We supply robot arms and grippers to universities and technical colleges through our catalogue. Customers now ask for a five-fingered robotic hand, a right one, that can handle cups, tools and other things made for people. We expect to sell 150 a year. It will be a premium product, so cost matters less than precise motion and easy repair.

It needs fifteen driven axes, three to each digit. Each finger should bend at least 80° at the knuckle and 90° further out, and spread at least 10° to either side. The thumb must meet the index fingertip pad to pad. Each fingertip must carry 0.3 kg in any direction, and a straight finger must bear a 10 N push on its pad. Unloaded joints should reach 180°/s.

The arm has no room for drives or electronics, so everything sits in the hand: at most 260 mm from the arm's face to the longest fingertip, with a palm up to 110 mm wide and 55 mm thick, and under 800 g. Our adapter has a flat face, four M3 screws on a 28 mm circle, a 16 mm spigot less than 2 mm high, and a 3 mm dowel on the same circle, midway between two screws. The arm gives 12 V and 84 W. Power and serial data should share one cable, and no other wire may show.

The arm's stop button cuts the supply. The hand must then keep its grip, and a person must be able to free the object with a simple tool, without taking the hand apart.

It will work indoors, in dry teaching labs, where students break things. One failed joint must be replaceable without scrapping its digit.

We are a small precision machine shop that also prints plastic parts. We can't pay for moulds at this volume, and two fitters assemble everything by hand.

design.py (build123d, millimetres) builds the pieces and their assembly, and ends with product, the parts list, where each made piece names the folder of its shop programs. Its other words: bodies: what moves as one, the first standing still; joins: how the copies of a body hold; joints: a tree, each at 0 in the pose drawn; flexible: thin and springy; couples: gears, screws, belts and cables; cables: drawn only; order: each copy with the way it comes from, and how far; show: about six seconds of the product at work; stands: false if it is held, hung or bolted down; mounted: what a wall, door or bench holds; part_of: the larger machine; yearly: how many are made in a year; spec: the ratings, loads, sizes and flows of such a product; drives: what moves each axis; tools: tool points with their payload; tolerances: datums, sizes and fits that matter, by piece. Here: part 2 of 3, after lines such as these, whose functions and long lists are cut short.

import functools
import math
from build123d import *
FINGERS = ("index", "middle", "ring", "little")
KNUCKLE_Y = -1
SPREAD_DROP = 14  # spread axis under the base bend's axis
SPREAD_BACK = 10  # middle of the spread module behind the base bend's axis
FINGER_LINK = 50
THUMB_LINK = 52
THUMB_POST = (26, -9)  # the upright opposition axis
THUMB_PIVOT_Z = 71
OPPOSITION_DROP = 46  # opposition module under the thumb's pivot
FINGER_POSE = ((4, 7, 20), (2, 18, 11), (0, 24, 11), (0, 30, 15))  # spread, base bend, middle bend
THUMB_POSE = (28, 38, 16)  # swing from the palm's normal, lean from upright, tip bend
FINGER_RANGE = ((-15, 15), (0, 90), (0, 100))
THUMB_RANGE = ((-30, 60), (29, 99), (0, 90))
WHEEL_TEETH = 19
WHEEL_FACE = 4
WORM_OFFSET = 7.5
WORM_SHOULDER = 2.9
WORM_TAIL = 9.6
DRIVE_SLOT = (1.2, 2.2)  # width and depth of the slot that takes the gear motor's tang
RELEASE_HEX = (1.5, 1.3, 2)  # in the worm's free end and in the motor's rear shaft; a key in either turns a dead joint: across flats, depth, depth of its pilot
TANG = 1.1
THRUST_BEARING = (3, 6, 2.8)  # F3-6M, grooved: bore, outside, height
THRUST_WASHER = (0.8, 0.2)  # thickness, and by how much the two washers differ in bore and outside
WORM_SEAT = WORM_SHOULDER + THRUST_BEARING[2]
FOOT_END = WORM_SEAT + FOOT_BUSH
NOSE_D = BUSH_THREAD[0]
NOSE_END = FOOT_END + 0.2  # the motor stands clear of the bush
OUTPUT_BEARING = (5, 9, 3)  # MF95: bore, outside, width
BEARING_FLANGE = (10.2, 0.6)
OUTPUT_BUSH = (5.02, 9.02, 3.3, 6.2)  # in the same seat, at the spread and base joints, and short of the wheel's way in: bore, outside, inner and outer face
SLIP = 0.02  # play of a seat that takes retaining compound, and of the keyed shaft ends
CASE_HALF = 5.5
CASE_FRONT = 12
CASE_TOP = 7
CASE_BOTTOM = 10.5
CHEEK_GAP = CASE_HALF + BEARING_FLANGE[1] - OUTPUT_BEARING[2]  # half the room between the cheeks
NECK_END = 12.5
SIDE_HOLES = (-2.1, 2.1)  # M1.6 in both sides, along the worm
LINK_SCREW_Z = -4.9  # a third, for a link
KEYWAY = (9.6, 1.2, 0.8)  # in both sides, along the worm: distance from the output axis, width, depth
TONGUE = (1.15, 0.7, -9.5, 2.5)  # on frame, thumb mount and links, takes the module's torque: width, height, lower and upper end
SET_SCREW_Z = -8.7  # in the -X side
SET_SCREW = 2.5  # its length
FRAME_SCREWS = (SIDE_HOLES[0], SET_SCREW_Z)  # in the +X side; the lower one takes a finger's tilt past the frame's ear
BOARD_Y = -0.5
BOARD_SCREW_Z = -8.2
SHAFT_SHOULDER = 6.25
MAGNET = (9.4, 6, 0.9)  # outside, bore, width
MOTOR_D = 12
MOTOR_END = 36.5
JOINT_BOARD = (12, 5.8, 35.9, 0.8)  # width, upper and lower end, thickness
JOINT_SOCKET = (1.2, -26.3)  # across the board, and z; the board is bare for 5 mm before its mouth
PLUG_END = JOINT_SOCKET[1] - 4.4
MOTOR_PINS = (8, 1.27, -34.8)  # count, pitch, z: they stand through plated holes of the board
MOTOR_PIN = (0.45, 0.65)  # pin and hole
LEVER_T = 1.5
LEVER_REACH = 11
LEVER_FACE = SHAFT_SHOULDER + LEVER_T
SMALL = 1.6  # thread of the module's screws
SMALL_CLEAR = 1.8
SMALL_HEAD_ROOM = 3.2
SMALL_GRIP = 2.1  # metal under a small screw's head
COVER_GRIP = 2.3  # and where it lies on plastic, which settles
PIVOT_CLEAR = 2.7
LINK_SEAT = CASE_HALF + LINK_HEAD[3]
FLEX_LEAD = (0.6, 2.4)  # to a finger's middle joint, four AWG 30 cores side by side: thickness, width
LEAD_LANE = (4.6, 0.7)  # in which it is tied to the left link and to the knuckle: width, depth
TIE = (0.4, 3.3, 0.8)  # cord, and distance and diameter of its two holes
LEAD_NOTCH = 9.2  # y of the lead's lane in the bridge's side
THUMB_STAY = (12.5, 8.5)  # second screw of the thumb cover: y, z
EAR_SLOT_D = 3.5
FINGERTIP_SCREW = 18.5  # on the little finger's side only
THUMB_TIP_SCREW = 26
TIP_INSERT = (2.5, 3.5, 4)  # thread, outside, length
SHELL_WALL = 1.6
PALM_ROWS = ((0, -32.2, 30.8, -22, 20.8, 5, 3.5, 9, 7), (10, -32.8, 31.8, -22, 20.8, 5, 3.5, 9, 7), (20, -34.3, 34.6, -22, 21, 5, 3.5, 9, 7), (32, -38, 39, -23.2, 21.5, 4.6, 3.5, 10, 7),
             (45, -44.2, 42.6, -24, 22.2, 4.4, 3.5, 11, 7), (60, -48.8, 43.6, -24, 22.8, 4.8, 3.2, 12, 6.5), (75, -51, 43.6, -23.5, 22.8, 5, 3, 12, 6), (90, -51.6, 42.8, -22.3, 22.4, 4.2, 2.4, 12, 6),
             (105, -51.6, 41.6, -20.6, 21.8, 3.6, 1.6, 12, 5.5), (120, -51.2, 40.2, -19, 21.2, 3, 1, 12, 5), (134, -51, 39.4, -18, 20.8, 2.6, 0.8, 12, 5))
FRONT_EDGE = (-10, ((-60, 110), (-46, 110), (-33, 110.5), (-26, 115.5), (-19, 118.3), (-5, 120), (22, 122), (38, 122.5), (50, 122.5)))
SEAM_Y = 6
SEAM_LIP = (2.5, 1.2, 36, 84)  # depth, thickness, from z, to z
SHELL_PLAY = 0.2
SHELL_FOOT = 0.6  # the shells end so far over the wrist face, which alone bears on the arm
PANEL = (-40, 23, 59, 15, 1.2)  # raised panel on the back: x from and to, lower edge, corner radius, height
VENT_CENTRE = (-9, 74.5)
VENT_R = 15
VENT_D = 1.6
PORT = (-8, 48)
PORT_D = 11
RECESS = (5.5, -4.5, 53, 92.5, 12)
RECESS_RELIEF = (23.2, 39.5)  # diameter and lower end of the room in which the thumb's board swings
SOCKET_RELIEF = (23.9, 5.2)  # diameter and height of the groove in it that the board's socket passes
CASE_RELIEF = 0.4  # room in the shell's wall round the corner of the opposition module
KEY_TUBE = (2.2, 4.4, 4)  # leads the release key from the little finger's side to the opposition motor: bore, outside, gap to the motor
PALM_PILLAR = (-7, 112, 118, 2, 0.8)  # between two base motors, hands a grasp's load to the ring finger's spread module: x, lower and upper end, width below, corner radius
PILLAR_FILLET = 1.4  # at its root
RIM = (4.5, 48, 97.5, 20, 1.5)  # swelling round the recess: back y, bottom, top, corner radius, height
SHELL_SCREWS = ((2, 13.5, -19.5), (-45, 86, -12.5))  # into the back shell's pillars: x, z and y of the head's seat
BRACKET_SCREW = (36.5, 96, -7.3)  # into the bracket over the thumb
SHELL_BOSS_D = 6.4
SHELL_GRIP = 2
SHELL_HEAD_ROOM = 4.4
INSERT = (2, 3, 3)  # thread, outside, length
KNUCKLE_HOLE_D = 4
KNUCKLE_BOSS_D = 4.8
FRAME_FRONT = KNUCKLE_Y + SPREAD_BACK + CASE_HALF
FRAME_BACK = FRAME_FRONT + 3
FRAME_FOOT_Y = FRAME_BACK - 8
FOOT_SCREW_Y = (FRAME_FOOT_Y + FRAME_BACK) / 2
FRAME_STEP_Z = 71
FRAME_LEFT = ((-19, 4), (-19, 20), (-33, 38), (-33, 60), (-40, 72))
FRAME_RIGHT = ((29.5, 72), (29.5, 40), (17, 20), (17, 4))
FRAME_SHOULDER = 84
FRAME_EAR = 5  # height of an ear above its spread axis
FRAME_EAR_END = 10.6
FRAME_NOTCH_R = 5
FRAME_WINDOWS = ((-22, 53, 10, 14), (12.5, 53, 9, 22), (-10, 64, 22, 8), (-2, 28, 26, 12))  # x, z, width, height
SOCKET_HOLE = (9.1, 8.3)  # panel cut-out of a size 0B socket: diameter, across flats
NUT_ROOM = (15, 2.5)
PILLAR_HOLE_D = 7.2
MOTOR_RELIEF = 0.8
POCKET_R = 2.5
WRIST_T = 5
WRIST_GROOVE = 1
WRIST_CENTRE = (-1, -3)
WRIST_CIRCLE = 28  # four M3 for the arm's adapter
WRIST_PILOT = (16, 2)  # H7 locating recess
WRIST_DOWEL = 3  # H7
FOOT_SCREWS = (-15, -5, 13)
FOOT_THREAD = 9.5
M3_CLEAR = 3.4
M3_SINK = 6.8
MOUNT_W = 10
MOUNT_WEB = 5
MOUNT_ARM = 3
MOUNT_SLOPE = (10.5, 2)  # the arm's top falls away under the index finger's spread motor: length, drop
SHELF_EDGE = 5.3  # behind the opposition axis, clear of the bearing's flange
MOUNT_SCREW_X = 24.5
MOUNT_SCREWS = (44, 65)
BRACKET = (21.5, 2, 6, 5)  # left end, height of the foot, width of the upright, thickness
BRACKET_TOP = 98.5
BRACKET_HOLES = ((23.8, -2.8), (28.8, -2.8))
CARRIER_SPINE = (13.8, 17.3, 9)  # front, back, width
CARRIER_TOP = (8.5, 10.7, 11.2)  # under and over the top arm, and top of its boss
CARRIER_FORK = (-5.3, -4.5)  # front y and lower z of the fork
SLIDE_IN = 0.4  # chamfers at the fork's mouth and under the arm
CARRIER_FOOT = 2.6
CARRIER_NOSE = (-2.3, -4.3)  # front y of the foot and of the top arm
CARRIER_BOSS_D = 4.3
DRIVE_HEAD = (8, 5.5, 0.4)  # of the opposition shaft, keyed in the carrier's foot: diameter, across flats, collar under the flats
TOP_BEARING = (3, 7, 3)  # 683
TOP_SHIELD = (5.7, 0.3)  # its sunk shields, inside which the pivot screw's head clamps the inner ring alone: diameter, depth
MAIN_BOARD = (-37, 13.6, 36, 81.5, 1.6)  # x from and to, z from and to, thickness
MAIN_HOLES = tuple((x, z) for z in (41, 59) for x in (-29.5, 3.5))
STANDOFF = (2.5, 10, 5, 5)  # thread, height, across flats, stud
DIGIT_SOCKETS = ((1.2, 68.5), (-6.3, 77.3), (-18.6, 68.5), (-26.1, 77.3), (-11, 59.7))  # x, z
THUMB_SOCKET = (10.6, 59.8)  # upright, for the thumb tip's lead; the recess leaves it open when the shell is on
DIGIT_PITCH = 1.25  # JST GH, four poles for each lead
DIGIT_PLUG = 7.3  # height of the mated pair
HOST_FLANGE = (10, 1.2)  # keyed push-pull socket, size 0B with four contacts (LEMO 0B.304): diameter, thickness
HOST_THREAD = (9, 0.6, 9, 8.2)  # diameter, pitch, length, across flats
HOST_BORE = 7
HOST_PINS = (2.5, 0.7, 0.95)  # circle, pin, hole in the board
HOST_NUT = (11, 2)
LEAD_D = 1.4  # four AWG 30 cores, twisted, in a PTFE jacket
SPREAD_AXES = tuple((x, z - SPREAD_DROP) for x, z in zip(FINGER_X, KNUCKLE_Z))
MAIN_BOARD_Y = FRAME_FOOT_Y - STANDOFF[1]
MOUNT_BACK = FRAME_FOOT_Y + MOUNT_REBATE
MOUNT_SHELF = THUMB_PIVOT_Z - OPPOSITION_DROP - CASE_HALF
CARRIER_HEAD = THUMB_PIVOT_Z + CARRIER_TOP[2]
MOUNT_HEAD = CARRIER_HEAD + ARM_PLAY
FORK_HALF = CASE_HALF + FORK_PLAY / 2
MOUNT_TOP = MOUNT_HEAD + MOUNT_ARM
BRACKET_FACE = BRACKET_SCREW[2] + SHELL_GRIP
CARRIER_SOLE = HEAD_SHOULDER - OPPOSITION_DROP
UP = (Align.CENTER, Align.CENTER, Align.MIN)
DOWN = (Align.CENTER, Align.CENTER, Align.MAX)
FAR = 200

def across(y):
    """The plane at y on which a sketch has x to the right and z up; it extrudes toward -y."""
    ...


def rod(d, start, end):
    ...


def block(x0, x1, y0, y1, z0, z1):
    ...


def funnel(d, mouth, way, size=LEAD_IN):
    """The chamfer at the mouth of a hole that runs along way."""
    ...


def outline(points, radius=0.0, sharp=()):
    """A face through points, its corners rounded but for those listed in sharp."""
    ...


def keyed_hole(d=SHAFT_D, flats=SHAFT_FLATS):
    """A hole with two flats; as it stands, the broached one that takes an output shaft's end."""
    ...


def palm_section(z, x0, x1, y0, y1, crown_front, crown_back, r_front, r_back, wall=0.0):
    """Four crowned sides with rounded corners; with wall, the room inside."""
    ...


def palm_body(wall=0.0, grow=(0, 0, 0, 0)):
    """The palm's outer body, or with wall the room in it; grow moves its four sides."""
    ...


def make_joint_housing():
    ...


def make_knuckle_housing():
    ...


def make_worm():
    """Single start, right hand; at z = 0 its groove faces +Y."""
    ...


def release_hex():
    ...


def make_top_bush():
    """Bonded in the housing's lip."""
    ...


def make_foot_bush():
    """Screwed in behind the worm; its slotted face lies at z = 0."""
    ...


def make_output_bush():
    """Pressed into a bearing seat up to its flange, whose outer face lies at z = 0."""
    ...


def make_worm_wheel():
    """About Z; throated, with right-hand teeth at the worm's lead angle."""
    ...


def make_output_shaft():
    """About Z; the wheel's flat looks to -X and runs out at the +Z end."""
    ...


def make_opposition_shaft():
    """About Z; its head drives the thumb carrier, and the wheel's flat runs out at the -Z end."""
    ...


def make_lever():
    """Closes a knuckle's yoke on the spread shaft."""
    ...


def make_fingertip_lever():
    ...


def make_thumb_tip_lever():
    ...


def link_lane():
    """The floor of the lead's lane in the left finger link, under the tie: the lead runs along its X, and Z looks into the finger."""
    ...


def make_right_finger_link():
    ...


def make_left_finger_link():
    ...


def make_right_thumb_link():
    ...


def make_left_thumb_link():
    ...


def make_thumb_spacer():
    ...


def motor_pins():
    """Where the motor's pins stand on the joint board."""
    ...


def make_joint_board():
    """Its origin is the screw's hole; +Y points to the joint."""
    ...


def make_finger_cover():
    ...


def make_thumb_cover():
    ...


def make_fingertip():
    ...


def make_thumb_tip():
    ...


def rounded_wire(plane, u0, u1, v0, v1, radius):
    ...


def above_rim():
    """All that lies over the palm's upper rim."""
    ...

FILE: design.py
@functools.cache
def palm_skin():
    """The whole palm as one solid, with the panel on its back and the swelling round the thumb."""
    x0, x1, low, radius, high = PANEL
    panel = Solid.make_loft([rounded_wire(across(y), x0 - g, x1 + g, low - g, FAR, radius + g) for y, g in ((17, 9), (26, -4.5))], ruled=True)
    back, bottom, top, corner, swell = RIM
    rim = Solid.make_loft([rounded_wire(Plane.YZ.offset(x), -60, back + g, bottom - g, top + g, corner + g) for x, g in ((36, 10), (47, -6.5))], ruled=True)
    with BuildPart(mode=Mode.PRIVATE) as skin:
        add(palm_body())
        add(palm_body(grow=(2, -2, 2, high)) & panel)
        add(palm_body(grow=(2, swell, 2.5, -3)) & rim)
        add(above_rim(), mode=Mode.SUBTRACT)
        add(block(-FAR, FAR, -FAR, FAR, -1, SHELL_FOOT), mode=Mode.SUBTRACT)
    return skin.part


def palm_pillar():
    """The pillar seen from the palm side; its sides slope as the motors beside it do at full spread."""
    x, low, top, width, radius = PALM_PILLAR
    flare = (top - low) * math.tan(math.radians(FINGER_RANGE[0][1]))
    return outline([(x - width / 2, low), (x + width / 2, low), (x + width / 2 + flare, top), (x - width / 2 - flare, top)], radius)


def make_palm_shell():
    edge_x, edge_y, bottom, top, radius = RECESS
    screws = [(x, z, y, y + SHELL_GRIP) for x, z, y in (*SHELL_SCREWS, BRACKET_SCREW)]
    key_way = [(x, THUMB_POST[1] + WORM_OFFSET, THUMB_PIVOT_Z - OPPOSITION_DROP) for x in (THUMB_POST[0] - MOTOR_END - KEY_TUBE[2], -60)]
    with BuildPart(mode=Mode.PRIVATE) as room:
        add(palm_body(SHELL_WALL))
        add(rod(KEY_TUBE[1], *key_way), mode=Mode.SUBTRACT)
        add([rod(SHELL_BOSS_D, (x, end, z), (x, -40, z)) for x, z, y, end in screws], mode=Mode.SUBTRACT)
        with BuildSketch(across(FRAME_FRONT - 2 * CASE_HALF - SHELL_PLAY)):
            add(palm_pillar())
        extrude(amount=40, mode=Mode.SUBTRACT)
        fillet([e for e in room.edges(Select.LAST) if e.bounding_box().max.Y < FRONT_EDGE[0] and e.bounding_box().size.Z < PALM_PILLAR[2] - PALM_PILLAR[1]], PILLAR_FILLET)
    with BuildPart() as shell:
        add(palm_skin())
        add(block(-FAR, FAR, SEAM_Y, FAR, -1, FAR), mode=Mode.SUBTRACT)
        add(room.part, mode=Mode.SUBTRACT)
        with BuildSketch(across(THUMB_POST[1] - 6)):  # thumb recess, through the palm side
            add(outline([(edge_x, bottom), (70, bottom), (70, top), (edge_x, top)], radius))
        extrude(amount=30, mode=Mode.SUBTRACT)
        with BuildSketch(Plane.YZ.offset(THUMB_POST[0])):  # and round the corner
            add(outline([(-60, bottom), (edge_y, bottom), (edge_y, top), (-60, top)], radius))
        extrude(amount=30, mode=Mode.SUBTRACT)
        add(rod(RECESS_RELIEF[0], (*THUMB_POST, RECESS_RELIEF[1]), (*THUMB_POST, THUMB_PIVOT_Z)), mode=Mode.SUBTRACT)
        with Locations((*THUMB_POST, THUMB_PIVOT_Z + JOINT_SOCKET[1])):
            Cylinder(SOCKET_RELIEF[0] / 2, SOCKET_RELIEF[1], mode=Mode.SUBTRACT)
        add(block(0, THUMB_POST[0] + CASE_TOP + CASE_RELIEF, THUMB_POST[1], SEAM_Y, MOUNT_SHELF - CASE_RELIEF, MOUNT_SHELF + CASE_HALF), mode=Mode.SUBTRACT)
        add(rod(KEY_TUBE[0], *key_way), mode=Mode.SUBTRACT)
        for x, z, y, end in screws:
            add([rod(INSERT[0] + 0.4, (x, end, z), (x, y, z)), rod(SHELL_HEAD_ROOM, (x, y, z), (x, -40, z))], mode=Mode.SUBTRACT)
    return shell.part


def make_back_shell():
    depth, thick, low, high = SEAM_LIP
    with BuildPart(mode=Mode.PRIVATE) as ribs:  # the lip's footing, pillars, and pads that rest on the frame
        add([rod(SHELL_BOSS_D, (x, 0, z), (x, 40, z)) for x, z, y in SHELL_SCREWS])
        add([rod(KNUCKLE_BOSS_D, (x + WORM_OFFSET, FRAME_BACK, z + SIDE_HOLES[1]), (x + WORM_OFFSET, 40, z + SIDE_HOLES[1])) for x, z in SPREAD_AXES])
        add(block(-FAR, FAR, 0, SEAM_Y + depth, low, high) - palm_body(SHELL_WALL + SHELL_PLAY + thick))
    with BuildPart(mode=Mode.PRIVATE) as reach:  # what reaches into the palm shell
        add(block(-FAR, FAR, SEAM_Y - depth, SEAM_Y, low, high) - palm_body(SHELL_WALL + SHELL_PLAY + thick))
        add([rod(SHELL_BOSS_D, (x, y + SHELL_GRIP, z), (x, SEAM_Y, z)) for x, z, y in SHELL_SCREWS])
        add(palm_body(SHELL_WALL + SHELL_PLAY), mode=Mode.INTERSECT)
    with BuildPart() as shell:
        add(palm_skin())
        add(block(-FAR, FAR, -FAR, SEAM_Y, -1, FAR), mode=Mode.SUBTRACT)
        add(palm_body(SHELL_WALL) - ribs.part, mode=Mode.SUBTRACT)
        add(reach.part)
        with BuildSketch(across(FRAME_BACK)):
            with Locations(PORT):
                Circle(PORT_D / 2)
            with Locations(VENT_CENTRE), PolarLocations(VENT_R, 6, 90):
                Circle(VENT_D / 2)
            with Locations(SPREAD_AXES):  # the spread shafts' screws can be reached through these
                Circle(KNUCKLE_HOLE_D / 2)
        extrude(amount=-20, mode=Mode.SUBTRACT)
        for x, z in SPREAD_AXES:
            x, z, seat = x + WORM_OFFSET, z + SIDE_HOLES[1], FRAME_FRONT + COVER_GRIP + 2
            add([rod(SMALL_CLEAR, (x, FRAME_BACK, z), (x, seat, z)), rod(EAR_SLOT_D, (x, seat, z), (x, 40, z))], mode=Mode.SUBTRACT)
        for x, z, y in SHELL_SCREWS:
            add(rod(INSERT[1], (x, y + SHELL_GRIP, z), (x, y + SHELL_GRIP + INSERT[2] + 1.5, z)), mode=Mode.SUBTRACT)
    return shell.part


# ================================================================ frame, wrist and thumb root
def frame_outline():
    """The frame from the palm side: an ear beside each spread axis, and a notch for the flange and lever."""
    top = []
    for x, z in SPREAD_AXES[::-1]:
        top += [(x - FRAME_NOTCH_R, z - FRAME_NOTCH_R), (x + FRAME_NOTCH_R, z - FRAME_NOTCH_R), (x + FRAME_NOTCH_R + 0.3, z + FRAME_EAR), (x + FRAME_EAR_END, z + FRAME_EAR)]
    points = [*FRAME_LEFT, (FRAME_LEFT[-1][0], top[0][1]), *top[1:], (top[-1][0], FRAME_SHOULDER), *FRAME_RIGHT]
    return outline(points, 2.1, sharp=(0, len(points) - 1))


def frame_windows():
    with BuildSketch(mode=Mode.PRIVATE) as windows:
        for x, z, width, height in FRAME_WINDOWS:
            with Locations((x, z)):
                RectangleRounded(width, height, POCKET_R + 1)
    return windows.sketch


def motor_reliefs():
    """Shallow pockets behind the spread motors, their boards and their bearings' flanges."""
    with BuildSketch(mode=Mode.PRIVATE) as pockets:
        for x, z in SPREAD_AXES:
            add(outline([(x - 3, z), (x - 3, z - MOTOR_END - 2), (x + 12.5, z - MOTOR_END - 2), (x + 12.5, z - CASE_BOTTOM - 0.5), (x + 3, z - CASE_BOTTOM - 0.5), (x + 3, z)], POCKET_R))
        with Locations(SPREAD_AXES):
            Circle(BEARING_FLANGE[0] / 2 + 0.25)
    return pockets.sketch


def frame_tongues():
    wide, _, low, top = TONGUE
    with BuildSketch(mode=Mode.PRIVATE) as tongues:
        with Locations([(x + KEYWAY[0], z + (low + top) / 2) for x, z in SPREAD_AXES]):
            Rectangle(wide, top - low)
    return tongues.sketch


def make_palm_frame():
    with BuildPart() as frame:
        with BuildSketch(across(FRAME_BACK)):
            add(frame_outline())
            add(frame_windows(), mode=Mode.SUBTRACT)
            with Locations(PORT):
                add(keyed_hole(*SOCKET_HOLE), mode=Mode.SUBTRACT)
            with Locations(SHELL_SCREWS[0][:2]):
                Circle(PILLAR_HOLE_D / 2, mode=Mode.SUBTRACT)
            with Locations(MAIN_HOLES):
                Circle(STANDOFF[0] / 2, mode=Mode.SUBTRACT)
            with Locations([(MOUNT_SCREW_X, z) for z in MOUNT_SCREWS]):
                Circle(M3_CLEAR / 2, mode=Mode.SUBTRACT)
            with Locations([(x + WORM_OFFSET, z + dz) for x, z in SPREAD_AXES for dz in (*FRAME_SCREWS, SIDE_HOLES[1])]):
                Circle(SMALL_CLEAR / 2, mode=Mode.SUBTRACT)
        extrude(amount=FRAME_BACK - FRAME_FOOT_Y)
        add(block(-FAR, FAR, 0, FRAME_FRONT, FRAME_STEP_Z, FAR), mode=Mode.SUBTRACT)
        add(block(THUMB_POST[0] - MOUNT_W / 2, FAR, 0, MOUNT_BACK, 0, FAR), mode=Mode.SUBTRACT)  # rebate for the thumb mount
        with BuildSketch(across(FRAME_FRONT)):
            add(frame_tongues())
        extrude(amount=TONGUE[1])
        with BuildSketch(across(FRAME_FRONT + MOTOR_RELIEF)):
            add(motor_reliefs())
        extrude(amount=MOTOR_RELIEF, mode=Mode.SUBTRACT)
        with BuildSketch(across(FRAME_BACK)):  # seats of the finger screws' heads
            with Locations([(x + WORM_OFFSET, z + dz) for x, z in SPREAD_AXES for dz in FRAME_SCREWS]):
                Circle(SMALL_HEAD_ROOM / 2)
        extrude(amount=FRAME_BACK - FRAME_FRONT - SMALL_GRIP, mode=Mode.SUBTRACT)
        with BuildSketch(across(FRAME_FOOT_Y)):  # room for the host socket's nut
            with Locations(PORT):
                Circle(NUT_ROOM[0] / 2)
        extrude(amount=-NUT_ROOM[1], mode=Mode.SUBTRACT)
        add([funnel(M3_CLEAR, (MOUNT_SCREW_X, FRAME_BACK, z), (0, -1, 0), (M3_SINK - M3_CLEAR) / 2) for z in MOUNT_SCREWS], mode=Mode.SUBTRACT)
        y, sole = FOOT_SCREW_Y, FRAME_LEFT[0][1]
        add([rod(3, (x, y, sole), (x, y, sole + FOOT_THREAD)) for x in FOOT_SCREWS], mode=Mode.SUBTRACT)
    return frame.part


def wrist_outline():
    return Face(palm_section(*PALM_ROWS[0], SHELL_WALL + 0.6))


def make_wrist_plate():
    y = FOOT_SCREW_Y
    with BuildPart() as plate:
        with BuildSketch():
            add(wrist_outline())
            with Locations(WRIST_CENTRE):
                with PolarLocations(WRIST_CIRCLE / 2, 4, 45):
                    Circle(3 / 2, mode=Mode.SUBTRACT)  # M3
                with Locations((WRIST_CIRCLE / 2, 0)):
                    Circle(WRIST_DOWEL / 2, mode=Mode.SUBTRACT)
            with Locations([(x, y) for x in FOOT_SCREWS]):
                Circle(M3_CLEAR / 2, mode=Mode.SUBTRACT)
        extrude(amount=WRIST_T)
        add(block(-FAR, FAR, FRAME_FOOT_Y, FAR, WRIST_T - WRIST_GROOVE, FAR), mode=Mode.SUBTRACT)  # rebate for the frame's foot
        add([rod(WRIST_PILOT[0], (*WRIST_CENTRE, 0), (*WRIST_CENTRE, WRIST_PILOT[1])), funnel(WRIST_PILOT[0], (*WRIST_CENTRE, 0), (0, 0, 1))], mode=Mode.SUBTRACT)
        add([funnel(M3_CLEAR, (x, y, 0), (0, 0, 1), (M3_SINK - M3_CLEAR) / 2) for x in FOOT_SCREWS], mode=Mode.SUBTRACT)
    return plate.part


def mount_side():
    """The thumb mount seen along X: a shelf with a tongue for the opposition module, a web, and an arm over the carrier."""
    y, front, top, sole = THUMB_POST[1], MOUNT_BACK - MOUNT_WEB, MOUNT_TOP, MOUNT_SHELF - MOUNT_ARM
    near, far, crest = y + KEYWAY[0] - TONGUE[0] / 2, y + KEYWAY[0] + TONGUE[0] / 2, MOUNT_SHELF + TONGUE[1]
    points = [(y + SHELF_EDGE, sole), (MOUNT_BACK - 2, sole), (MOUNT_BACK, sole + 2), (MOUNT_BACK, top - MOUNT_SLOPE[1]), (MOUNT_BACK - MOUNT_SLOPE[0], top), (y - MOUNT_W / 2, top),
              (y - MOUNT_W / 2, MOUNT_HEAD), (front, MOUNT_HEAD), (front, MOUNT_SHELF), (far, MOUNT_SHELF), (far, crest), (near, crest), (near, MOUNT_SHELF), (y + SHELF_EDGE, MOUNT_SHELF)]
    return outline(points, 2.1, sharp=(0, 1, 2, 3, 4, 5, 6, 9, 10, 11, 12, 13))


def make_thumb_mount():
    x, y = THUMB_POST
    with BuildPart() as mount:
        with BuildSketch(Plane.YZ.offset(x)):
            add(mount_side())
        extrude(amount=MOUNT_W / 2, both=True)
        with BuildSketch(Plane.XY.offset(MOUNT_HEAD)):  # round end and bearing seat of the arm
            with Locations(THUMB_POST):
                Rectangle(2 * MOUNT_W, MOUNT_W, align=(Align.CENTER, Align.MAX))
                Circle(MOUNT_W / 2, mode=Mode.SUBTRACT)
                Circle((TOP_BEARING[1] + SLIP) / 2)
            with Locations(BRACKET_HOLES):
                Circle(SMALL / 2)
        extrude(amount=MOUNT_ARM, mode=Mode.SUBTRACT)
        add(funnel(TOP_BEARING[1] + SLIP, (x, y, MOUNT_TOP), (0, 0, -1)), mode=Mode.SUBTRACT)
        with BuildSketch(across(y + KEYWAY[0])):  # lead-in for the carrier's boss
            with Locations((x - MOUNT_W / 2, MOUNT_HEAD)):
                RegularPolygon(SLIDE_IN, 4)
        extrude(amount=KEYWAY[0] + MOUNT_W / 2, mode=Mode.SUBTRACT)
        for dx in SIDE_HOLES:
            at = (x + dx, y + WORM_OFFSET)
            add([rod(SMALL_CLEAR, (*at, MOUNT_SHELF), (*at, 0)), rod(SMALL_HEAD_ROOM, (*at, MOUNT_SHELF - SMALL_GRIP), (*at, 0))], mode=Mode.SUBTRACT)
        add([rod(3, (MOUNT_SCREW_X, MOUNT_BACK, z), (MOUNT_SCREW_X, MOUNT_BACK - MOUNT_WEB, z)) for z in MOUNT_SCREWS], mode=Mode.SUBTRACT)
    return mount.part


def bracket_side():
    """The shell bracket seen from the palm side."""
    (left, foot, width, _), x = BRACKET, BRACKET_SCREW[0]
    return outline([(left, MOUNT_TOP), (x + width / 2, MOUNT_TOP), (x + width / 2, BRACKET_TOP), (x - width / 2, BRACKET_TOP),
                    (x - width / 2, MOUNT_TOP + foot), (left, MOUNT_TOP + foot)], 2.1, sharp=(0, 1, 5))


def make_shell_bracket():
    """It stands on the thumb mount, and its upright takes the palm shell's screw over the thumb."""
    with BuildPart() as bracket:
        with BuildSketch(across(BRACKET_FACE)):
            add(bracket_side())
            with Locations(BRACKET_SCREW[:2]):
                Circle(2 / 2, mode=Mode.SUBTRACT)  # M2
        extrude(amount=-BRACKET[3])
        with BuildSketch(Plane.XY.offset(MOUNT_TOP)):
            with Locations(BRACKET_HOLES):
                Circle(SMALL_CLEAR / 2)
        extrude(amount=BRACKET[1], mode=Mode.SUBTRACT)
    return bracket.part


def carrier_side():
    """The thumb carrier seen along the bend axis, in the coordinates of the module that it holds."""
    (front, back, _), (fork_y, fork_z), (toe, brow), instep = CARRIER_SPINE, CARRIER_FORK, CARRIER_NOSE, CARRIER_SOLE + CARRIER_FOOT
    return outline([(-back, CARRIER_SOLE), (toe, CARRIER_SOLE), (toe, instep), (-front, instep), (-front, fork_z), (fork_y, fork_z),
                    (fork_y, CARRIER_TOP[0]), (brow, CARRIER_TOP[0]), (brow, CARRIER_TOP[2]), (-back, CARRIER_TOP[2])])


def carrier_front():
    """The carrier from the wheel's side: a wide head on a slim spine."""
    wide, slim, low = CASE_HALF + SMALL_GRIP, CARRIER_SPINE[2] / 2, CARRIER_FORK[1]
    right = [(slim, CARRIER_SOLE), (slim, low - 8), (wide, low - 2), (wide, CARRIER_TOP[2])]
    return outline(right + [(-x, z) for x, z in reversed(right)], 3.2, sharp=(0, 3, 4, 7))


def carrier_fork():
    """The room for the module between the carrier's cheeks."""
    low = CARRIER_FORK[1] - 5
    return outline([(-FORK_HALF, low), (FORK_HALF, low), (FORK_HALF, CARRIER_TOP[0]), (-FORK_HALF, CARRIER_TOP[0])], 1.6, sharp=(0, 1))

def make_thumb_carrier():
    y = -WORM_OFFSET
    with BuildPart() as carrier:
        with BuildSketch(Plane.YZ):
            add(carrier_side())
        extrude(amount=CASE_HALF + SMALL_GRIP, both=True)
        with BuildSketch(across(0)):
            add(carrier_front())
        extrude(amount=CARRIER_SPINE[1], mode=Mode.INTERSECT)
        with BuildSketch(across(0)):
            add(carrier_fork())
        extrude(amount=CASE_FRONT, mode=Mode.SUBTRACT)
        with BuildSketch(Plane.XY.offset(CARRIER_FORK[1])):  # lead-in at the fork's mouth
            with Locations([(s * FORK_HALF, CARRIER_FORK[0]) for s in (1, -1)]):
                RegularPolygon(SLIDE_IN, 4)
        extrude(amount=CASE_TOP - SLIDE_IN - CARRIER_FORK[1], mode=Mode.SUBTRACT)
        add(block(-20, 20, -30, 0, CARRIER_TOP[1], 20) - rod(CARRIER_BOSS_D, (0, y, 0), (0, y, 30)), mode=Mode.SUBTRACT)  # boss for the bearing's inner ring
        add(rod(3, (0, y, 0), (0, y, 20)), mode=Mode.SUBTRACT)  # M3
        add([rod(SMALL_CLEAR, (-20, y, z), (20, y, z)) for z in SIDE_HOLES], mode=Mode.SUBTRACT)
        with BuildSketch(Plane.XY.offset(CARRIER_SOLE)):  # keyed on the opposition shaft
            with Locations((0, y)):
                add(keyed_hole(*DRIVE_HEAD[:2]))
        extrude(amount=CARRIER_FOOT, mode=Mode.SUBTRACT)
    return carrier.part


def make_main_board():
    """Its origin is the host socket's middle; X and Y are the hand's x and z."""
    x0, x1, z0, z1, thick = MAIN_BOARD
    with BuildPart() as board:
        with BuildSketch():
            with Locations(((x0 + x1) / 2 - PORT[0], (z0 + z1) / 2 - PORT[1])):
                RectangleRounded(x1 - x0, z1 - z0, 2)
            with Locations([(x - PORT[0], z - PORT[1]) for x, z in MAIN_HOLES]):
                Circle(PIVOT_CLEAR / 2, mode=Mode.SUBTRACT)
            with PolarLocations(HOST_PINS[0] / 2, 4, 45):
                Circle(HOST_PINS[2] / 2, mode=Mode.SUBTRACT)
        extrude(amount=thick)
    return board.part


# ================================================================ bought parts
def make_gear_motor():
    """Case of the brushless gear motor, in the module's heights."""
    # It is ordered with this nose, tang and row of pins, and a hexagon socket in its rear shaft
    count, pitch, z = MOTOR_PINS
    with BuildPart() as motor:
        with BuildSketch(Plane.XZ):
            nose, r = NOSE_D / 2 - 0.005, MOTOR_D / 2
            add(outline([(0, -MOTOR_END), (r, -MOTOR_END), (r, -22.8), (r - 0.2, -22.6), (r, -22.4), (r, -NECK_END - 0.4), (r - 0.3, -NECK_END - 0.1), (nose, -NECK_END - 0.1), (nose, -NOSE_END),
                         (1.7, -NOSE_END), (1.7, -WORM_TAIL - 1), (1.53, -WORM_TAIL - 1), (1.53, -NECK_END), (0, -NECK_END)]))
        revolve(axis=Axis.Z)
        dimples = [rod(2.1, (s * (CASE_HALF - SET_SCREW - 0.1), 0, SET_SCREW_Z), (s * CASE_HALF, 0, SET_SCREW_Z)) for s in (1, -1)]
        add(dimples, mode=Mode.SUBTRACT)  # one takes the set screw, the other clears a finger screw's tip
        add(block(-count * pitch / 2, count * pitch / 2, 0, WORM_OFFSET + BOARD_Y, z - 0.8, z + 0.8))
        with BuildSketch(across(WORM_OFFSET + BOARD_Y)):  # three phases, three Hall sensors and their supply
            with Locations([(x, z) for x, _ in motor_pins()]):
                Circle(MOTOR_PIN[0] / 2)
        extrude(amount=-JOINT_BOARD[3] - 0.4)
        with BuildSketch(Plane.XY.offset(-MOTOR_END)):
            add(release_hex())
        extrude(amount=RELEASE_HEX[1], mode=Mode.SUBTRACT)
    return motor.part


def make_gear_motor_shaft():
    with BuildPart() as shaft:
        with Locations((0, 0, -NECK_END + 0.05)):
            Cylinder(1.5, NECK_END - WORM_TAIL + DRIVE_SLOT[1] - 0.25, align=UP)
        add([block(-2, 2, s * TANG / 2, s * 2, -WORM_TAIL - 0.2, 0) for s in (1, -1)], mode=Mode.SUBTRACT)
    return shaft.part


def ring(bore, outside, width, flange=None):
    with BuildPart() as part:
        Cylinder(outside / 2, width, align=UP)
        if flange:
            with Locations((0, 0, width)):
                Cylinder(flange[0] / 2, flange[1], align=DOWN)
        Cylinder(bore / 2, width, align=UP, mode=Mode.SUBTRACT)
    return part.part


def bearing(bore, outside, width, flange=None):
    """Outer and inner ring."""
    split = bore + (outside - bore) / 3
    return ring(split + 0.08, outside, width, flange), ring(bore, split, width)


def carrier_bearing():
    """Outer ring with its shields, and inner ring."""
    outer, inner = bearing(*TOP_BEARING)
    with BuildPart() as shielded:
        add(outer)
        with Locations((0, 0, 0), (0, 0, TOP_BEARING[2] - TOP_SHIELD[1])):
            Cylinder(TOP_SHIELD[0] / 2, TOP_SHIELD[1], align=UP, mode=Mode.SUBTRACT)
    return shielded.part, inner


def thrust_bearing():
    """Housing washer, and shaft washer with the balls and their cage; the shaft's shoulder lies at z = 0."""
    (bore, outside, high), (thick, less) = THRUST_BEARING, THRUST_WASHER
    with BuildPart() as turning:
        Cylinder((outside - less) / 2, high - thick - 0.04, align=UP)
        Cylinder(bore / 2, high, align=UP, mode=Mode.SUBTRACT)
    return ring(bore + less, outside, thick), turning.part


def screw(d, length, head, high, key, kind="cap"):
    with BuildPart() as part:
        with BuildSketch(Plane.XZ):
            with BuildLine():
                shank = [(0, -length), (0.4 * d, -length), (d / 2, 0.1 * d - length)]
                if kind == "button":
                    Polyline((0.4 * d, high), (0, high), *shank, (d / 2, 0), (head / 2, 0), (head / 2, 0.2))
                    RadiusArc((head / 2, 0.2), (0.4 * d, high), -0.55 * head)
                elif kind == "pan":
                    Polyline((0.5 * d, high), (0, high), *shank, (d / 2, 0), (head / 2, 0), (head / 2, 0.45 * high))
                    RadiusArc((head / 2, 0.45 * high), (0.5 * d, high), -0.4 * head)
                elif kind == "countersunk":
                    Polyline(*shank, (d / 2, (d - head) / 2), (head / 2, 0), (0, 0), close=True)
                elif kind == "set":
                    Polyline(*shank, (d / 2, 0), (0, 0), close=True)
                else:
                    Polyline(*shank, (d / 2, 0), (head / 2, 0), (head / 2, 0.9 * high), (head / 2 - 0.1 * high, high), (0, high), close=True)
            make_face()
        revolve(axis=Axis.Z)
        with BuildSketch(Plane.XY.offset(high)):
            if kind == "pan":  # cross recess
                Rectangle(key, key / 4)
                Rectangle(key / 4, key)
            else:
                RegularPolygon(key / 2, 6, major_radius=False)
        extrude(amount=-0.42 * d, mode=Mode.SUBTRACT)
    return part.part


def heat_set_insert(thread, outside, length):
    with BuildPart() as insert:
        Cylinder(outside / 2, length, align=DOWN)
        Cylinder(thread / 2, length, align=DOWN, mode=Mode.SUBTRACT)
    return insert.part


def lacing_tie(wall):
    """A turn of cord through a wall that lies under z = 0, and over the flat lead on it; without its knot."""
    cord, span, hole = TIE
    with BuildPart() as tie:
        with BuildLine() as turn:
            add((Plane.YZ * Pos(0, (FLEX_LEAD[0] - wall) / 2) * outline([(s * span / 2, t * (wall + FLEX_LEAD[0] + cord) / 2) for s, t in ((1, 1), (-1, 1), (-1, -1), (1, -1))], hole / 2)).edges())
        with BuildSketch(Plane(turn.line @ 0, z_dir=turn.line % 0)):
            Circle(cord / 2)
        sweep(path=turn.line)
    return tie.part


def make_standoff():
    thread, height, flats, stud = STANDOFF
    with BuildPart() as standoff:
        with BuildSketch():
            RegularPolygon(flats / 2, 6, major_radius=False)
        extrude(amount=height)
        Cylinder(thread / 2, stud, align=DOWN)
        with Locations((0, 0, height)):
            Cylinder(thread / 2, 6, align=DOWN, mode=Mode.SUBTRACT)
    return standoff.part


def make_joint_socket():
    """JST SH, four poles, side entry, with its plug, which leaves toward -Y."""
    with BuildPart() as socket:
        Box(6, 4.25, 2.9, align=UP)
        add(block(-2.5, 2.5, PLUG_END - JOINT_SOCKET[1], 0, 0.4, 2.6))
    return socket.part


def make_digit_socket(poles=12):
    """JST GH, top entry, with its latching plug."""
    with BuildPart() as socket:
        Box((poles - 1) * DIGIT_PITCH + 4.5, 4.25, 4.2, align=UP)
        Box((poles - 1) * DIGIT_PITCH + 2.5, 3.2, DIGIT_PLUG, align=UP)
    return socket.part


def make_host_socket():
    """Its flange bears on z = 0; its pins reach through the main board."""
    (d, _, threaded, flats), (circle, pin, _), body = HOST_THREAD, HOST_PINS, FRAME_BACK - MAIN_BOARD_Y
    with BuildPart() as socket:
        Cylinder(HOST_FLANGE[0] / 2, HOST_FLANGE[1], align=UP)
        with BuildSketch():
            add(keyed_hole(d, flats))
        extrude(amount=-threaded)
        Cylinder(HOST_BORE / 2 + 0.4, body, align=DOWN)
        with BuildSketch(Plane.XY.offset(HOST_FLANGE[1])):  # mouth with its keyway
            Circle(HOST_BORE / 2)
            with Locations((0, HOST_BORE / 2)):
                Rectangle(1, 1.2)
        extrude(amount=-8, mode=Mode.SUBTRACT)
        with BuildSketch(Plane.XY.offset(-body)):
            with PolarLocations(circle / 2, 4, 45):
                Circle(pin / 2)
        extrude(amount=-MAIN_BOARD[4] - 1)
    return socket.part


def make_host_nut():
    with BuildPart() as nut:
        with BuildSketch():
            RegularPolygon(HOST_NUT[0] / 2, 6, major_radius=False)
            Circle(HOST_THREAD[0] / 2, mode=Mode.SUBTRACT)
        extrude(amount=HOST_NUT[1])
    return nut.part


# ================================================================ where everything stands
def facing(frame, at, way):
    """The place in a frame whose +Z looks along way."""
    return frame * Plane(origin=at, z_dir=way).location


def module(name, case, angle, sense, limits, drawn, on, moves):
    """One joint module: its case's place, the angle of its output, and the joint that it drives."""
    return {"name": name, "case": case, "out": case * Rot(angle, 0, 0), "worm": case * Pos(0, -WORM_OFFSET, 0) * Rot(0, 0, WHEEL_TEETH * angle % 360),
            "sense": sense, "range": [v - drawn for v in limits], "on": on, "moves": moves}


HAND = Rot(0, 0, -90)  # in the hand's own frame the palm looks to -Y and the thumb stands at +X
MODULES, LINKS, TIPS = [], [], []
for finger, (x, z), (spread, base, middle) in zip(FINGERS, SPREAD_AXES, FINGER_POSE):
    knuckle = HAND * Pos(x, KNUCKLE_Y, z) * Rot(0, spread, 0) * Pos(0, 0, SPREAD_DROP)
    LINKS.append(knuckle * Rot(base, 0, 0))
    TIPS.append(LINKS[-1] * Pos(0, 0, FINGER_LINK) * Rot(middle, 0, 0))
    MODULES += [module(f"{finger} spread", HAND * Pos(x, KNUCKLE_Y + SPREAD_BACK, z) * Rot(0, 0, 90), spread, 1, FINGER_RANGE[0], spread, "palm", f"{finger} knuckle"),
                module(f"{finger} base bend", knuckle, base, 1, FINGER_RANGE[1], base, f"{finger} knuckle", f"{finger} first segment"),
                module(f"{finger} middle bend", LINKS[-1] * Pos(0, 0, FINGER_LINK) * Rot(0, 0, 180), -middle, -1, FINGER_RANGE[2], middle, f"{finger} first segment", f"{finger} tip")]
swing, lean, bend = THUMB_POSE
CARRIER = HAND * Pos(*THUMB_POST, THUMB_PIVOT_Z) * Rot(0, 0, 180 + swing) * Pos(0, WORM_OFFSET, 0)
LINKS.append(CARRIER * Rot(-lean, 0, 0))
TIPS.append(LINKS[-1] * Pos(0, 0, THUMB_LINK) * Rot(bend, 0, 0))
MODULES += [module("thumb opposition", HAND * Plane((*THUMB_POST, THUMB_PIVOT_Z - OPPOSITION_DROP), (0, 0, 1), (1, 0, 0)).location, swing - 90, 1, THUMB_RANGE[0], swing, "palm", "thumb carrier"),
            # This shaft goes in half a turn round, so that a grasp presses its round side into the bush, and not the wheel's flat
            module("thumb base bend", CARRIER, 180 - lean, -1, THUMB_RANGE[1], lean, "thumb carrier", "thumb first segment"),
            module("thumb tip bend", LINKS[-1] * Pos(0, 0, THUMB_LINK) * Rot(0, 0, 180), -bend, -1, THUMB_RANGE[2], bend, "thumb first segment", "thumb tip")]
ROOTS, BASES, OUTERS = MODULES[0::3], MODULES[1::3], MODULES[2::3]
KNUCKLES, OPPOSITION = BASES[:4], ROOTS[4]
BUSHED, ON_BALLS = ROOTS[:4] + BASES, OUTERS + [OPPOSITION]
PLAIN = [m for m in MODULES if not any(m is k for k in KNUCKLES)]
SIDES = (1, -1)
ON_SHAFT = Plane(origin=(0, 0, 0), x_dir=(0, -1, 0), z_dir=(1, 0, 0)).location  # wheel and shaft in an output's frame
ON_CASE = Plane(origin=(0, BOARD_Y, BOARD_SCREW_Z), x_dir=(-1, 0, 0), z_dir=(0, 1, 0)).location  # joint board in a case's frame
ON_FRAME = HAND * Plane(origin=(PORT[0], MAIN_BOARD_Y, PORT[1]), x_dir=(1, 0, 0), z_dir=(0, -1, 0)).location  # main board
KNUCKLE_LANE = Plane(origin=(LEAD_LANE[1] - CASE_HALF, LEAD_NOTCH, LEVER_REACH - SPREAD_DROP), x_dir=(0, 0, -1), z_dir=(-1, 0, 0)).location  # floor of the lead's lane, under its tie


def lever_at(frame, side):
    return frame * Plane.YZ.offset(SHAFT_SHOULDER if side > 0 else -LEVER_FACE).location


if __name__ == "__main__":
    joint_housing, knuckle_housing, worm, wheel, shaft = make_joint_housing(), make_knuckle_housing(), make_worm(), make_worm_wheel(), make_output_shaft()
    motor, motor_shaft, joint_board, joint_socket, digit_socket = make_gear_motor(), make_gear_motor_shaft(), make_joint_board(), make_joint_socket(), make_digit_socket()
    finger_cover, fingertip, yoke_lever, finger_lever, thumb_lever = make_finger_cover(), make_fingertip(), make_lever(), make_fingertip_lever(), make_thumb_tip_lever()
    right_link, left_link, output_bush, tip_insert = make_right_finger_link(), make_left_finger_link(), make_output_bush(), heat_set_insert(*TIP_INSERT)
    link_tie, knuckle_tie = (lacing_tie(wall - LEAD_LANE[1]) for wall in (LEVER_T, CASE_HALF - CHEEK_GAP))
    top_bush, foot_bush, (housing_washer, shaft_washer) = make_top_bush(), make_foot_bush(), thrust_bearing()
    output_outer, output_inner = bearing(*OUTPUT_BEARING, BEARING_FLANGE)
    top_outer, top_inner = carrier_bearing()
    magnet, insert, standoff = ring(MAGNET[1], MAGNET[0], MAGNET[2]), heat_set_insert(*INSERT), make_standoff()
    small_screw, long_small_screw, shell_screw = screw(SMALL, 4, 3, 1.6, 1.5), screw(SMALL, 6, 3, 1.6, 1.5), screw(2, 5, 3.8, 2, 1.5)
    pivot_screw, button_screw, top_screw = screw(2.5, 6, 5, 2.1, 2.2, "pan"), screw(2.5, 6, 4.7, 1.4, 1.5, "button"), screw(3, 6, 5.5, 3, 2.5)
    frame_screw, set_screw = screw(3, 12, 6.7, 0, 2, "countersunk"), screw(2, SET_SCREW, 2, 0, 0.9, "set")
    board_screw, link_screw = screw(SMALL, 3, 3, 1.6, 1.5), screw(SMALL, 3, 3, 0, 0.9, "countersunk")
    worm_seats = [facing(m["case"], (0, -WORM_OFFSET, s * WORM_SHOULDER), (0, 0, s)) for m in MODULES for s in SIDES]
    output_seats = [facing(m["case"], (s * CHEEK_GAP, 0, 0), (s, 0, 0)) for m in ON_BALLS for s in SIDES]
    head_seat, cover_seat, link_screw_top = CASE_HALF + SMALL_GRIP, CASE_HALF + COVER_GRIP, LINK_SEAT - 0.1
    assembly = Compound(children=[
        HAND * make_wrist_plate(),  # Wrist plate-1
        HAND * make_palm_frame(),  # Palm frame-1
        HAND * make_back_shell(),  # Back shell-1
        HAND * make_palm_shell(),  # Palm shell-1
        HAND * make_thumb_mount(),  # Thumb mount-1
        HAND * make_shell_bracket(),  # Shell bracket-1
        CARRIER * make_thumb_carrier(),  # Thumb carrier-1
        *[f * finger_cover for f in LINKS[:4]],  # Finger cover
        *[f * fingertip for f in TIPS[:4]],  # Fingertip
        LINKS[4] * make_thumb_cover(),  # Thumb cover-1
        TIPS[4] * make_thumb_tip(),  # Thumb tip-1
        *[m["case"] * joint_housing for m in PLAIN],  # Joint housing
        *[m["case"] * knuckle_housing for m in KNUCKLES],  # Knuckle housing
        *[m["worm"] * worm for m in MODULES],  # Worm
        *[m["out"] * ON_SHAFT * wheel for m in MODULES],  # Worm wheel
        *[m["out"] * ON_SHAFT * shaft for m in MODULES if m is not OPPOSITION],  # Output shaft
        OPPOSITION["out"] * ON_SHAFT * make_opposition_shaft(),  # Opposition shaft-1
        *[m["out"] * ON_SHAFT * Pos(0, 0, WHEEL_FACE / 2) * magnet for m in MODULES],  # Encoder magnet
        *[m["case"] * Pos(0, -WORM_OFFSET, 0) * motor for m in MODULES],  # Gear motor
        *[m["worm"] * motor_shaft for m in MODULES],  # Gear motor shaft
        *[facing(m["case"], (0.1 - CASE_HALF, -WORM_OFFSET, SET_SCREW_Z), (-1, 0, 0)) * set_screw for m in MODULES],  # Motor set screw
        *[f * Pos(0, 0, THRUST_BEARING[2] - THRUST_WASHER[0]) * housing_washer for f in worm_seats],  # Thrust bearing housing washer
        *[f * shaft_washer for f in worm_seats],  # Thrust bearing shaft washer
        *[m["case"] * Pos(0, -WORM_OFFSET, WORM_SEAT) * top_bush for m in MODULES],  # Top bush
        *[facing(m["case"], (0, -WORM_OFFSET, -FOOT_END), (0, 0, 1)) * foot_bush for m in MODULES],  # Foot bush
        *[f * output_outer for f in output_seats],  # Output bearing outer ring
        *[f * output_inner for f in output_seats],  # Output bearing inner ring
        *[facing(m["case"], (s * OUTPUT_BUSH[3], 0, 0), (-s, 0, 0)) * output_bush for m in BUSHED for s in SIDES],  # Output bush
        *[m["case"] * ON_CASE * joint_board for m in MODULES],  # Joint board
        *[m["case"] * ON_CASE * Pos(JOINT_SOCKET[0], JOINT_SOCKET[1] - BOARD_SCREW_Z, JOINT_BOARD[3]) * joint_socket for m in MODULES],  # Joint socket
        *[m["case"] * ON_CASE * Pos(0, 0, JOINT_BOARD[3]) * board_screw for m in MODULES],  # Board screw
        *[lever_at(m["out"], 1) * yoke_lever for m in ROOTS[:4]],  # Lever
        *[f * right_link for f in LINKS[:4]],  # Right finger link
        *[f * left_link for f in LINKS[:4]],  # Left finger link
        LINKS[4] * make_right_thumb_link(),  # Right thumb link-1
        LINKS[4] * make_left_thumb_link(),  # Left thumb link-1
        *[facing(m["case"], (-s * link_screw_top, -WORM_OFFSET, LINK_SCREW_Z), (-s, 0, 0)) * link_screw for m in OUTERS for s in SIDES],  # Link screw
        *[f * link_lane() * link_tie for f in LINKS[:4]],  # Link tie
        *[m["case"] * KNUCKLE_LANE * knuckle_tie for m in KNUCKLES],  # Knuckle tie
        *[lever_at(f, s) * finger_lever for f in TIPS[:4] for s in SIDES],  # Fingertip lever
        *[lever_at(TIPS[4], s) * thumb_lever for s in SIDES],  # Thumb tip lever
        facing(LINKS[4], (0, *THUMB_STAY), (1, 0, 0)) * make_thumb_spacer(),  # Thumb spacer-1
        *[facing(f, (s * LEVER_FACE, 0, 0), (s, 0, 0)) * pivot_screw for f in LINKS + TIPS for s in SIDES],  # Pivot screw
        *[facing(LINKS[4], (s * LEVER_FACE, *THUMB_STAY), (s, 0, 0)) * pivot_screw for s in SIDES],  # Thumb cover screw
        *[facing(TIPS[4], (s * LEVER_FACE, 0, THUMB_TIP_SCREW), (s, 0, 0)) * pivot_screw for s in SIDES],  # Thumb tip screw
        *[facing(TIPS[4], (s * (SHAFT_SHOULDER - 0.1), 0, THUMB_TIP_SCREW), (s, 0, 0)) * tip_insert for s in SIDES],  # Thumb tip insert
        *[facing(f, (-LEVER_FACE, 0, FINGERTIP_SCREW), (-1, 0, 0)) * button_screw for f in TIPS[:4]],  # Fingertip screw
        *[facing(f, (0.1 - SHAFT_SHOULDER, 0, FINGERTIP_SCREW), (-1, 0, 0)) * tip_insert for f in TIPS[:4]],  # Fingertip insert
        *[facing(m["out"], (LEVER_FACE, 0, 0), (1, 0, 0)) * button_screw for m in ROOTS[:4]],  # Spread shaft screw
        *[facing(m["out"], (LEVER_FACE, 0, LEVER_REACH), (1, 0, 0)) * long_small_screw for m in ROOTS[:4]],  # Yoke screw
        *[facing(m["case"], (s * cover_seat, -WORM_OFFSET, z), (s, 0, 0)) * small_screw for m in OUTERS for s in SIDES for z in SIDE_HOLES],  # Cover screw
        *[facing(CARRIER, (s * head_seat, -WORM_OFFSET, z), (s, 0, 0)) * small_screw for s in SIDES for z in SIDE_HOLES],  # Carrier screw
        *[facing(OPPOSITION["case"], (-head_seat, -WORM_OFFSET, z), (-1, 0, 0)) * small_screw for z in SIDE_HOLES],  # Opposition screw
        *[facing(m["case"], (head_seat, -WORM_OFFSET, z), (1, 0, 0)) * small_screw for m in ROOTS[:4] for z in FRAME_SCREWS],  # Finger screw
        *[facing(m["case"], (cover_seat + 2, -WORM_OFFSET, SIDE_HOLES[1]), (1, 0, 0)) * long_small_screw for m in ROOTS[:4]],  # Back shell screw
        HAND * Pos(*THUMB_POST, CARRIER_HEAD) * top_outer,  # Carrier bearing outer ring-1
        HAND * Pos(*THUMB_POST, CARRIER_HEAD) * top_inner,  # Carrier bearing inner ring-1
        HAND * Pos(*THUMB_POST, CARRIER_HEAD + TOP_BEARING[2]) * top_screw,  # Carrier pivot screw-1
        *[facing(HAND, (x, FOOT_SCREW_Y, 0.05), (0, 0, -1)) * frame_screw for x in FOOT_SCREWS],  # Wrist screw
        *[facing(HAND, (MOUNT_SCREW_X, FRAME_BACK - 0.05, z), (0, 1, 0)) * frame_screw for z in MOUNT_SCREWS],  # Mount screw
        *[facing(HAND, (x, y + SHELL_GRIP, z), (0, -1, 0)) * insert for x, z, y in SHELL_SCREWS],  # Shell insert
        *[facing(HAND, (x, y, z), (0, -1, 0)) * shell_screw for x, z, y in (*SHELL_SCREWS, BRACKET_SCREW)],  # Palm shell screw
        *[HAND * Pos(x, y, MOUNT_TOP + BRACKET[1]) * small_screw for x, y in BRACKET_HOLES],  # Bracket screw
        *[facing(HAND, (x, FRAME_FOOT_Y, z), (0, -1, 0)) * standoff for x, z in MAIN_HOLES],  # Standoff
        ON_FRAME * make_main_board(),  # Main board-1
        *[facing(HAND, (x, MAIN_BOARD_Y - MAIN_BOARD[4], z), (0, -1, 0)) * button_screw for x, z in MAIN_HOLES],  # Main board screw
        *[ON_FRAME * Pos(x - PORT[0], z - PORT[1], MAIN_BOARD[4]) * digit_socket for x, z in DIGIT_SOCKETS],  # Digit socket
        ON_FRAME * Pos(THUMB_SOCKET[0] - PORT[0], THUMB_SOCKET[1] - PORT[1], MAIN_BOARD[4]) * Rot(0, 0, -90) * make_digit_socket(4),  # Thumb socket-1
        HAND * Pos(PORT[0], FRAME_BACK, PORT[1]) * Rot(-90, 0, 0) * make_host_socket(),  # Host socket-1
        facing(HAND, (PORT[0], FRAME_FOOT_Y + NUT_ROOM[1], PORT[1]), (0, -1, 0)) * make_host_nut(),  # Host socket nut-1
    ])


# ================================================================ the product
X, Y, Z = (1, 0, 0), (0, 1, 0), (0, 0, 1)


def point(frame, *at):
    return [round(v, 3) for v in (frame * Pos(*at)).position]


def way(frame, along, sign=1):
    return [round(sign * v, 5) + 0.0 for v in (frame * Pos(*along)).position - frame.position]


def each(name, *numbers):
    return [f"{name}-{n}" for n in numbers]


def pair(name, n):
    return each(name, 2 * n - 1, 2 * n)


def put(copies, frame, along, sign, travel):
    return {"put": copies, "from": way(frame, along, sign), "travel": travel}


def both_sides(copies, frame, travel):
    """Two copies, one from each end of a joint's axis."""
    return [put([copy], frame, X, s, travel) for copy, s in zip(copies, SIDES)]


def rings(name, *numbers):
    return each(f"{name} outer ring", *numbers) + each(f"{name} inner ring", *numbers)


def washers(n):
    return [f"Thrust bearing {part} washer-{n}" for part in ("housing", "shaft")]


def lead(*stations, d=LEAD_D):
    """A four-core lead through (body, frame, point, direction)."""
    return {"d": d, "finish": "black rubber", "through": [[body, point(frame, *at), way(frame, Vector(to).normalized())] for body, frame, at, to in stations]}


def number_in(modules, m):
    """A module's number among these, or 0."""
    return next((n for n, other in enumerate(modules, 1) if other is m), 0)


# Drive: 1.9 mN m x 36 x 0.85 in the gear motor, x 19 x 0.35 in the worm and its bushes, x 0.94 in output bushes (friction 0.12): 0.36 N m; the payload asks 0.33 of a spread axis. The driver's current limit gives 0.7 N m.
# The speed is without load, at 21000 rpm; at the rated torque it is 130 degrees a second.
# Worm and bushes lock from a friction of 0.07, and the gear motor takes 8 mN m to turn back: a grasp stays without current.
# A dead hand is opened with a 1.5 mm ball-end key and nothing taken off. From 30 degrees of base bend the key reaches a middle motor's rear shaft through the cover's open foot,
# from 70 degrees of a tip's bend that joint's worm under the hood, and below that a finger's through the slot in its tip's back. In any pose it reaches the opposition motor through the key tube, which swings the thumb away.
# The hand's own worst load is a middle joint's peak on a straight finger: 17.5 N at the pad, 1.6 N m at the base, 330 N in its mesh. That is 150 MPa at a link's worst corner, 21 on an output bush, 15 in a foot bush's thread,
# 330 of a thrust bearing's 400 N and 110 of a ball bearing's 169 N. No clutch guards against more.
# Flank pressure of the throated wheel to ISO/TS 14521: 420 MPa at the rated torque, 590 at the peak and 886 at that worst load; its bronze bears 900 for 1500 hours under load.
# "glue" is retaining compound on bearings, top bush, wheel and the opposition shaft's head, its low-strength grade on the other keyed shaft ends and in the carrier's fork, and epoxy on the magnet.
# The foot bush is screwed home and backed off 15 degrees, which is 0.02 of end play. Output bushes are pressed into the bare housing, with a spacer between its cheeks, and reamed in line before worm and wheel go in.
# The foot bush and every screw in metal get low-strength thread lock; screws whose heads lie on nylon carry no joint's load and are only snug (0.03 N m). Mesh and bushes are greased.
bodies = {"palm": []}
joins, joints, couples, drives, module_steps = [], [], [], [], []
for n, m in enumerate(MODULES, 1):
    case, name, in_knuckle = m["case"], m["name"], number_in(KNUCKLES, m)
    m["housing"] = housing = f"Knuckle housing-{in_knuckle}" if in_knuckle else f"Joint housing-{number_in(PLAIN, m)}"
    worm_n, wheel_n, magnet_n, motor_n, rotor_n, board_n, socket_n, top_n, foot_n = (f"{piece}-{n}" for piece in (
        "Worm", "Worm wheel", "Encoder magnet", "Gear motor", "Gear motor shaft", "Joint board", "Joint socket", "Top bush", "Foot bush"))
    m["shaft"] = shaft_n = "Opposition shaft-1" if m is OPPOSITION else f"Output shaft-{n - (n > 3 * len(ROOTS) - 2)}"
    balls, bushes = number_in(ON_BALLS, m), number_in(BUSHED, m)
    pressed, inner_rings = (pair("Output bearing outer ring", balls), pair("Output bearing inner ring", balls)) if balls else (pair("Output bush", bushes), [])
    bodies.setdefault(m["on"], []).extend([housing, motor_n, board_n, socket_n, top_n, foot_n, f"Motor set screw-{n}", f"Board screw-{n}", *pair("Thrust bearing housing washer", n), *pressed])
    bodies.setdefault(m["moves"], []).extend([wheel_n, shaft_n, magnet_n, *inner_rings])
    bodies[f"{name} worm"] = [worm_n, rotor_n, *pair("Thrust bearing shaft washer", n)]
    joins += [[r, housing, "press"] for r in pressed] + [[top_n, housing, "glue"]]
    joins += [[r, worm_n, "glue"] for r in pair("Thrust bearing shaft washer", n)] + [[r, shaft_n, "glue"] for r in inner_rings]
    joins += [[wheel_n, shaft_n, "glue"], [magnet_n, wheel_n, "glue"], [socket_n, board_n, "solder"], [board_n, motor_n, "solder"]]
    joints += [{"name": name, "type": "hinge", "on": m["on"], "moves": m["moves"], "at": point(case, 0, 0, 0), "axis": way(case, X, m["sense"]), "range": m["range"]},
               {"name": f"{name} worm", "type": "hinge", "on": m["on"], "moves": f"{name} worm", "at": point(case, 0, -WORM_OFFSET, 0), "axis": way(case, Z)}]
    couples.append({"follows": f"{name} worm", "drive": name, "ratio": WHEEL_TEETH * m["sense"], "between": [worm_n, wheel_n]})
    drives.append({"joint": name, "by": [motor_n, rotor_n], "rated": 0.36, "peak": 0.7, "speed": 180, "brake": False})
    wheel_in = {"put": [f"@{name} wheel"], "path": [[3.6 * v for v in way(case, Y)], [16 * v for v in way(case, Z)]]} if in_knuckle else put([f"@{name} wheel"], case, Y, 1, 14)
    seated = [put([pressed[k], *inner_rings[k:k + 1]], case, X, s, 6) for k, s in enumerate(SIDES)]
    module_steps.append({"group": name, "steps": [
        {"put": [housing]}, *(seated if bushes else ()),
        {"group": f"{name} worm set", "steps": [{"put": [worm_n]}, put(washers(2 * n - 1), case, Z, 1, 5), put(washers(2 * n), case, Z, -1, 8)]},
        put([top_n], case, Z, 1, 3), put([f"@{name} worm set"], case, Z, -1, 22), put([foot_n], case, Z, -1, 8),
        {"group": f"{name} wheel", "steps": [{"put": [wheel_n]}, put([magnet_n], case, X, 1, 5)]}, wheel_in,
        *(seated if balls else ()), put([shaft_n], case, X, 1 if m is OPPOSITION else -1, 16),
        # The board is soldered to the motor's pins on the bench, from its open side, and the two go in as one
        {"group": f"{name} motor", "steps": [{"put": [board_n]}, put([socket_n], case, Y, 1, 5), put([motor_n, rotor_n], case, Y, -1, 5)]},
        put([f"@{name} motor"], case, Z, -1, 16), put([f"Motor set screw-{n}"], case, X, -1, 5), put([f"Board screw-{n}"], case, Y, 1, 10)]})

# A digit is built on its base shaft: links and module first, then the cover from above, then the tip
digit_steps = []
for k, (digit, link, end) in enumerate(zip((*FINGERS, "thumb"), LINKS, TIPS), 1):
    thumb, outer = digit == "thumb", OUTERS[k - 1]
    cover, end_piece = ("Thumb cover-1", "Thumb tip-1") if thumb else (f"Finger cover-{k}", f"Fingertip-{k}")
    links = [f"{side} thumb link-1" if thumb else f"{side} finger link-{k}" for side in ("Right", "Left")]
    levers, ties = (pair("Thumb tip lever", 1), []) if thumb else (pair("Fingertip lever", k), [f"Link tie-{k}", f"Knuckle tie-{k}"])
    inserts, tip_screws, sides = (pair("Thumb tip insert", 1), pair("Thumb tip screw", 1), SIDES) if thumb else ([f"Fingertip insert-{k}"], [f"Fingertip screw-{k}"], [-1])
    cover_screws = pair("Cover screw", 2 * k - 1) + pair("Cover screw", 2 * k)
    bodies[f"{digit} first segment"] += [cover, *links, *pair("Link screw", k), *pair("Pivot screw", k), *cover_screws, *ties[:1]]
    bodies[BASES[k - 1]["on"]] += ties[1:]
    bodies[f"{digit} tip"] += [end_piece, *levers, *pair("Pivot screw", 5 + k), *inserts, *tip_screws]
    joins += [[plate, BASES[k - 1]["shaft"], "glue"] for plate in links] + [[plate, outer["shaft"], "glue"] for plate in levers]
    joins += [[i, end_piece, "press"] for i in inserts] + [[tie, on, "tie"] for tie, on in zip(ties, (links[1], BASES[k - 1]["housing"]))]
    digit_steps.append([
        put(links[:1], link, X, 1, 2), put([f"@{outer['name']}"], link, X, -1, 2), put(links[1:], link, X, -1, 2), *both_sides(pair("Link screw", k), link, 5),
        *({"put": [tie], "in_place": "tied"} for tie in ties), put([cover], link, Vector(0, -0.02 * thumb, 1).normalized(), 1, 66),
        put(cover_screws[:2], outer["case"], X, 1, 8), put(cover_screws[2:], outer["case"], X, -1, 8), *both_sides(pair("Pivot screw", k), link, 7),
        {"group": f"{digit} end", "steps": [{"put": [end_piece]}, *(put([i], end, X, s, 8) for i, s in zip(inserts, sides))]},
        *both_sides(levers, end, 5), put([f"@{digit} end"], end, Z, 1, 36), *both_sides(pair("Pivot screw", 5 + k), end, 9), *(put([i], end, X, s, 9) for i, s in zip(tip_screws, sides))])
bodies["thumb first segment"] += ["Thumb spacer-1", *pair("Thumb cover screw", 1)]
bodies["thumb carrier"] += ["Thumb carrier-1", "Carrier pivot screw-1", "Carrier bearing inner ring-1", *each("Carrier screw", 1, 2, 3, 4)]

finger_steps = []
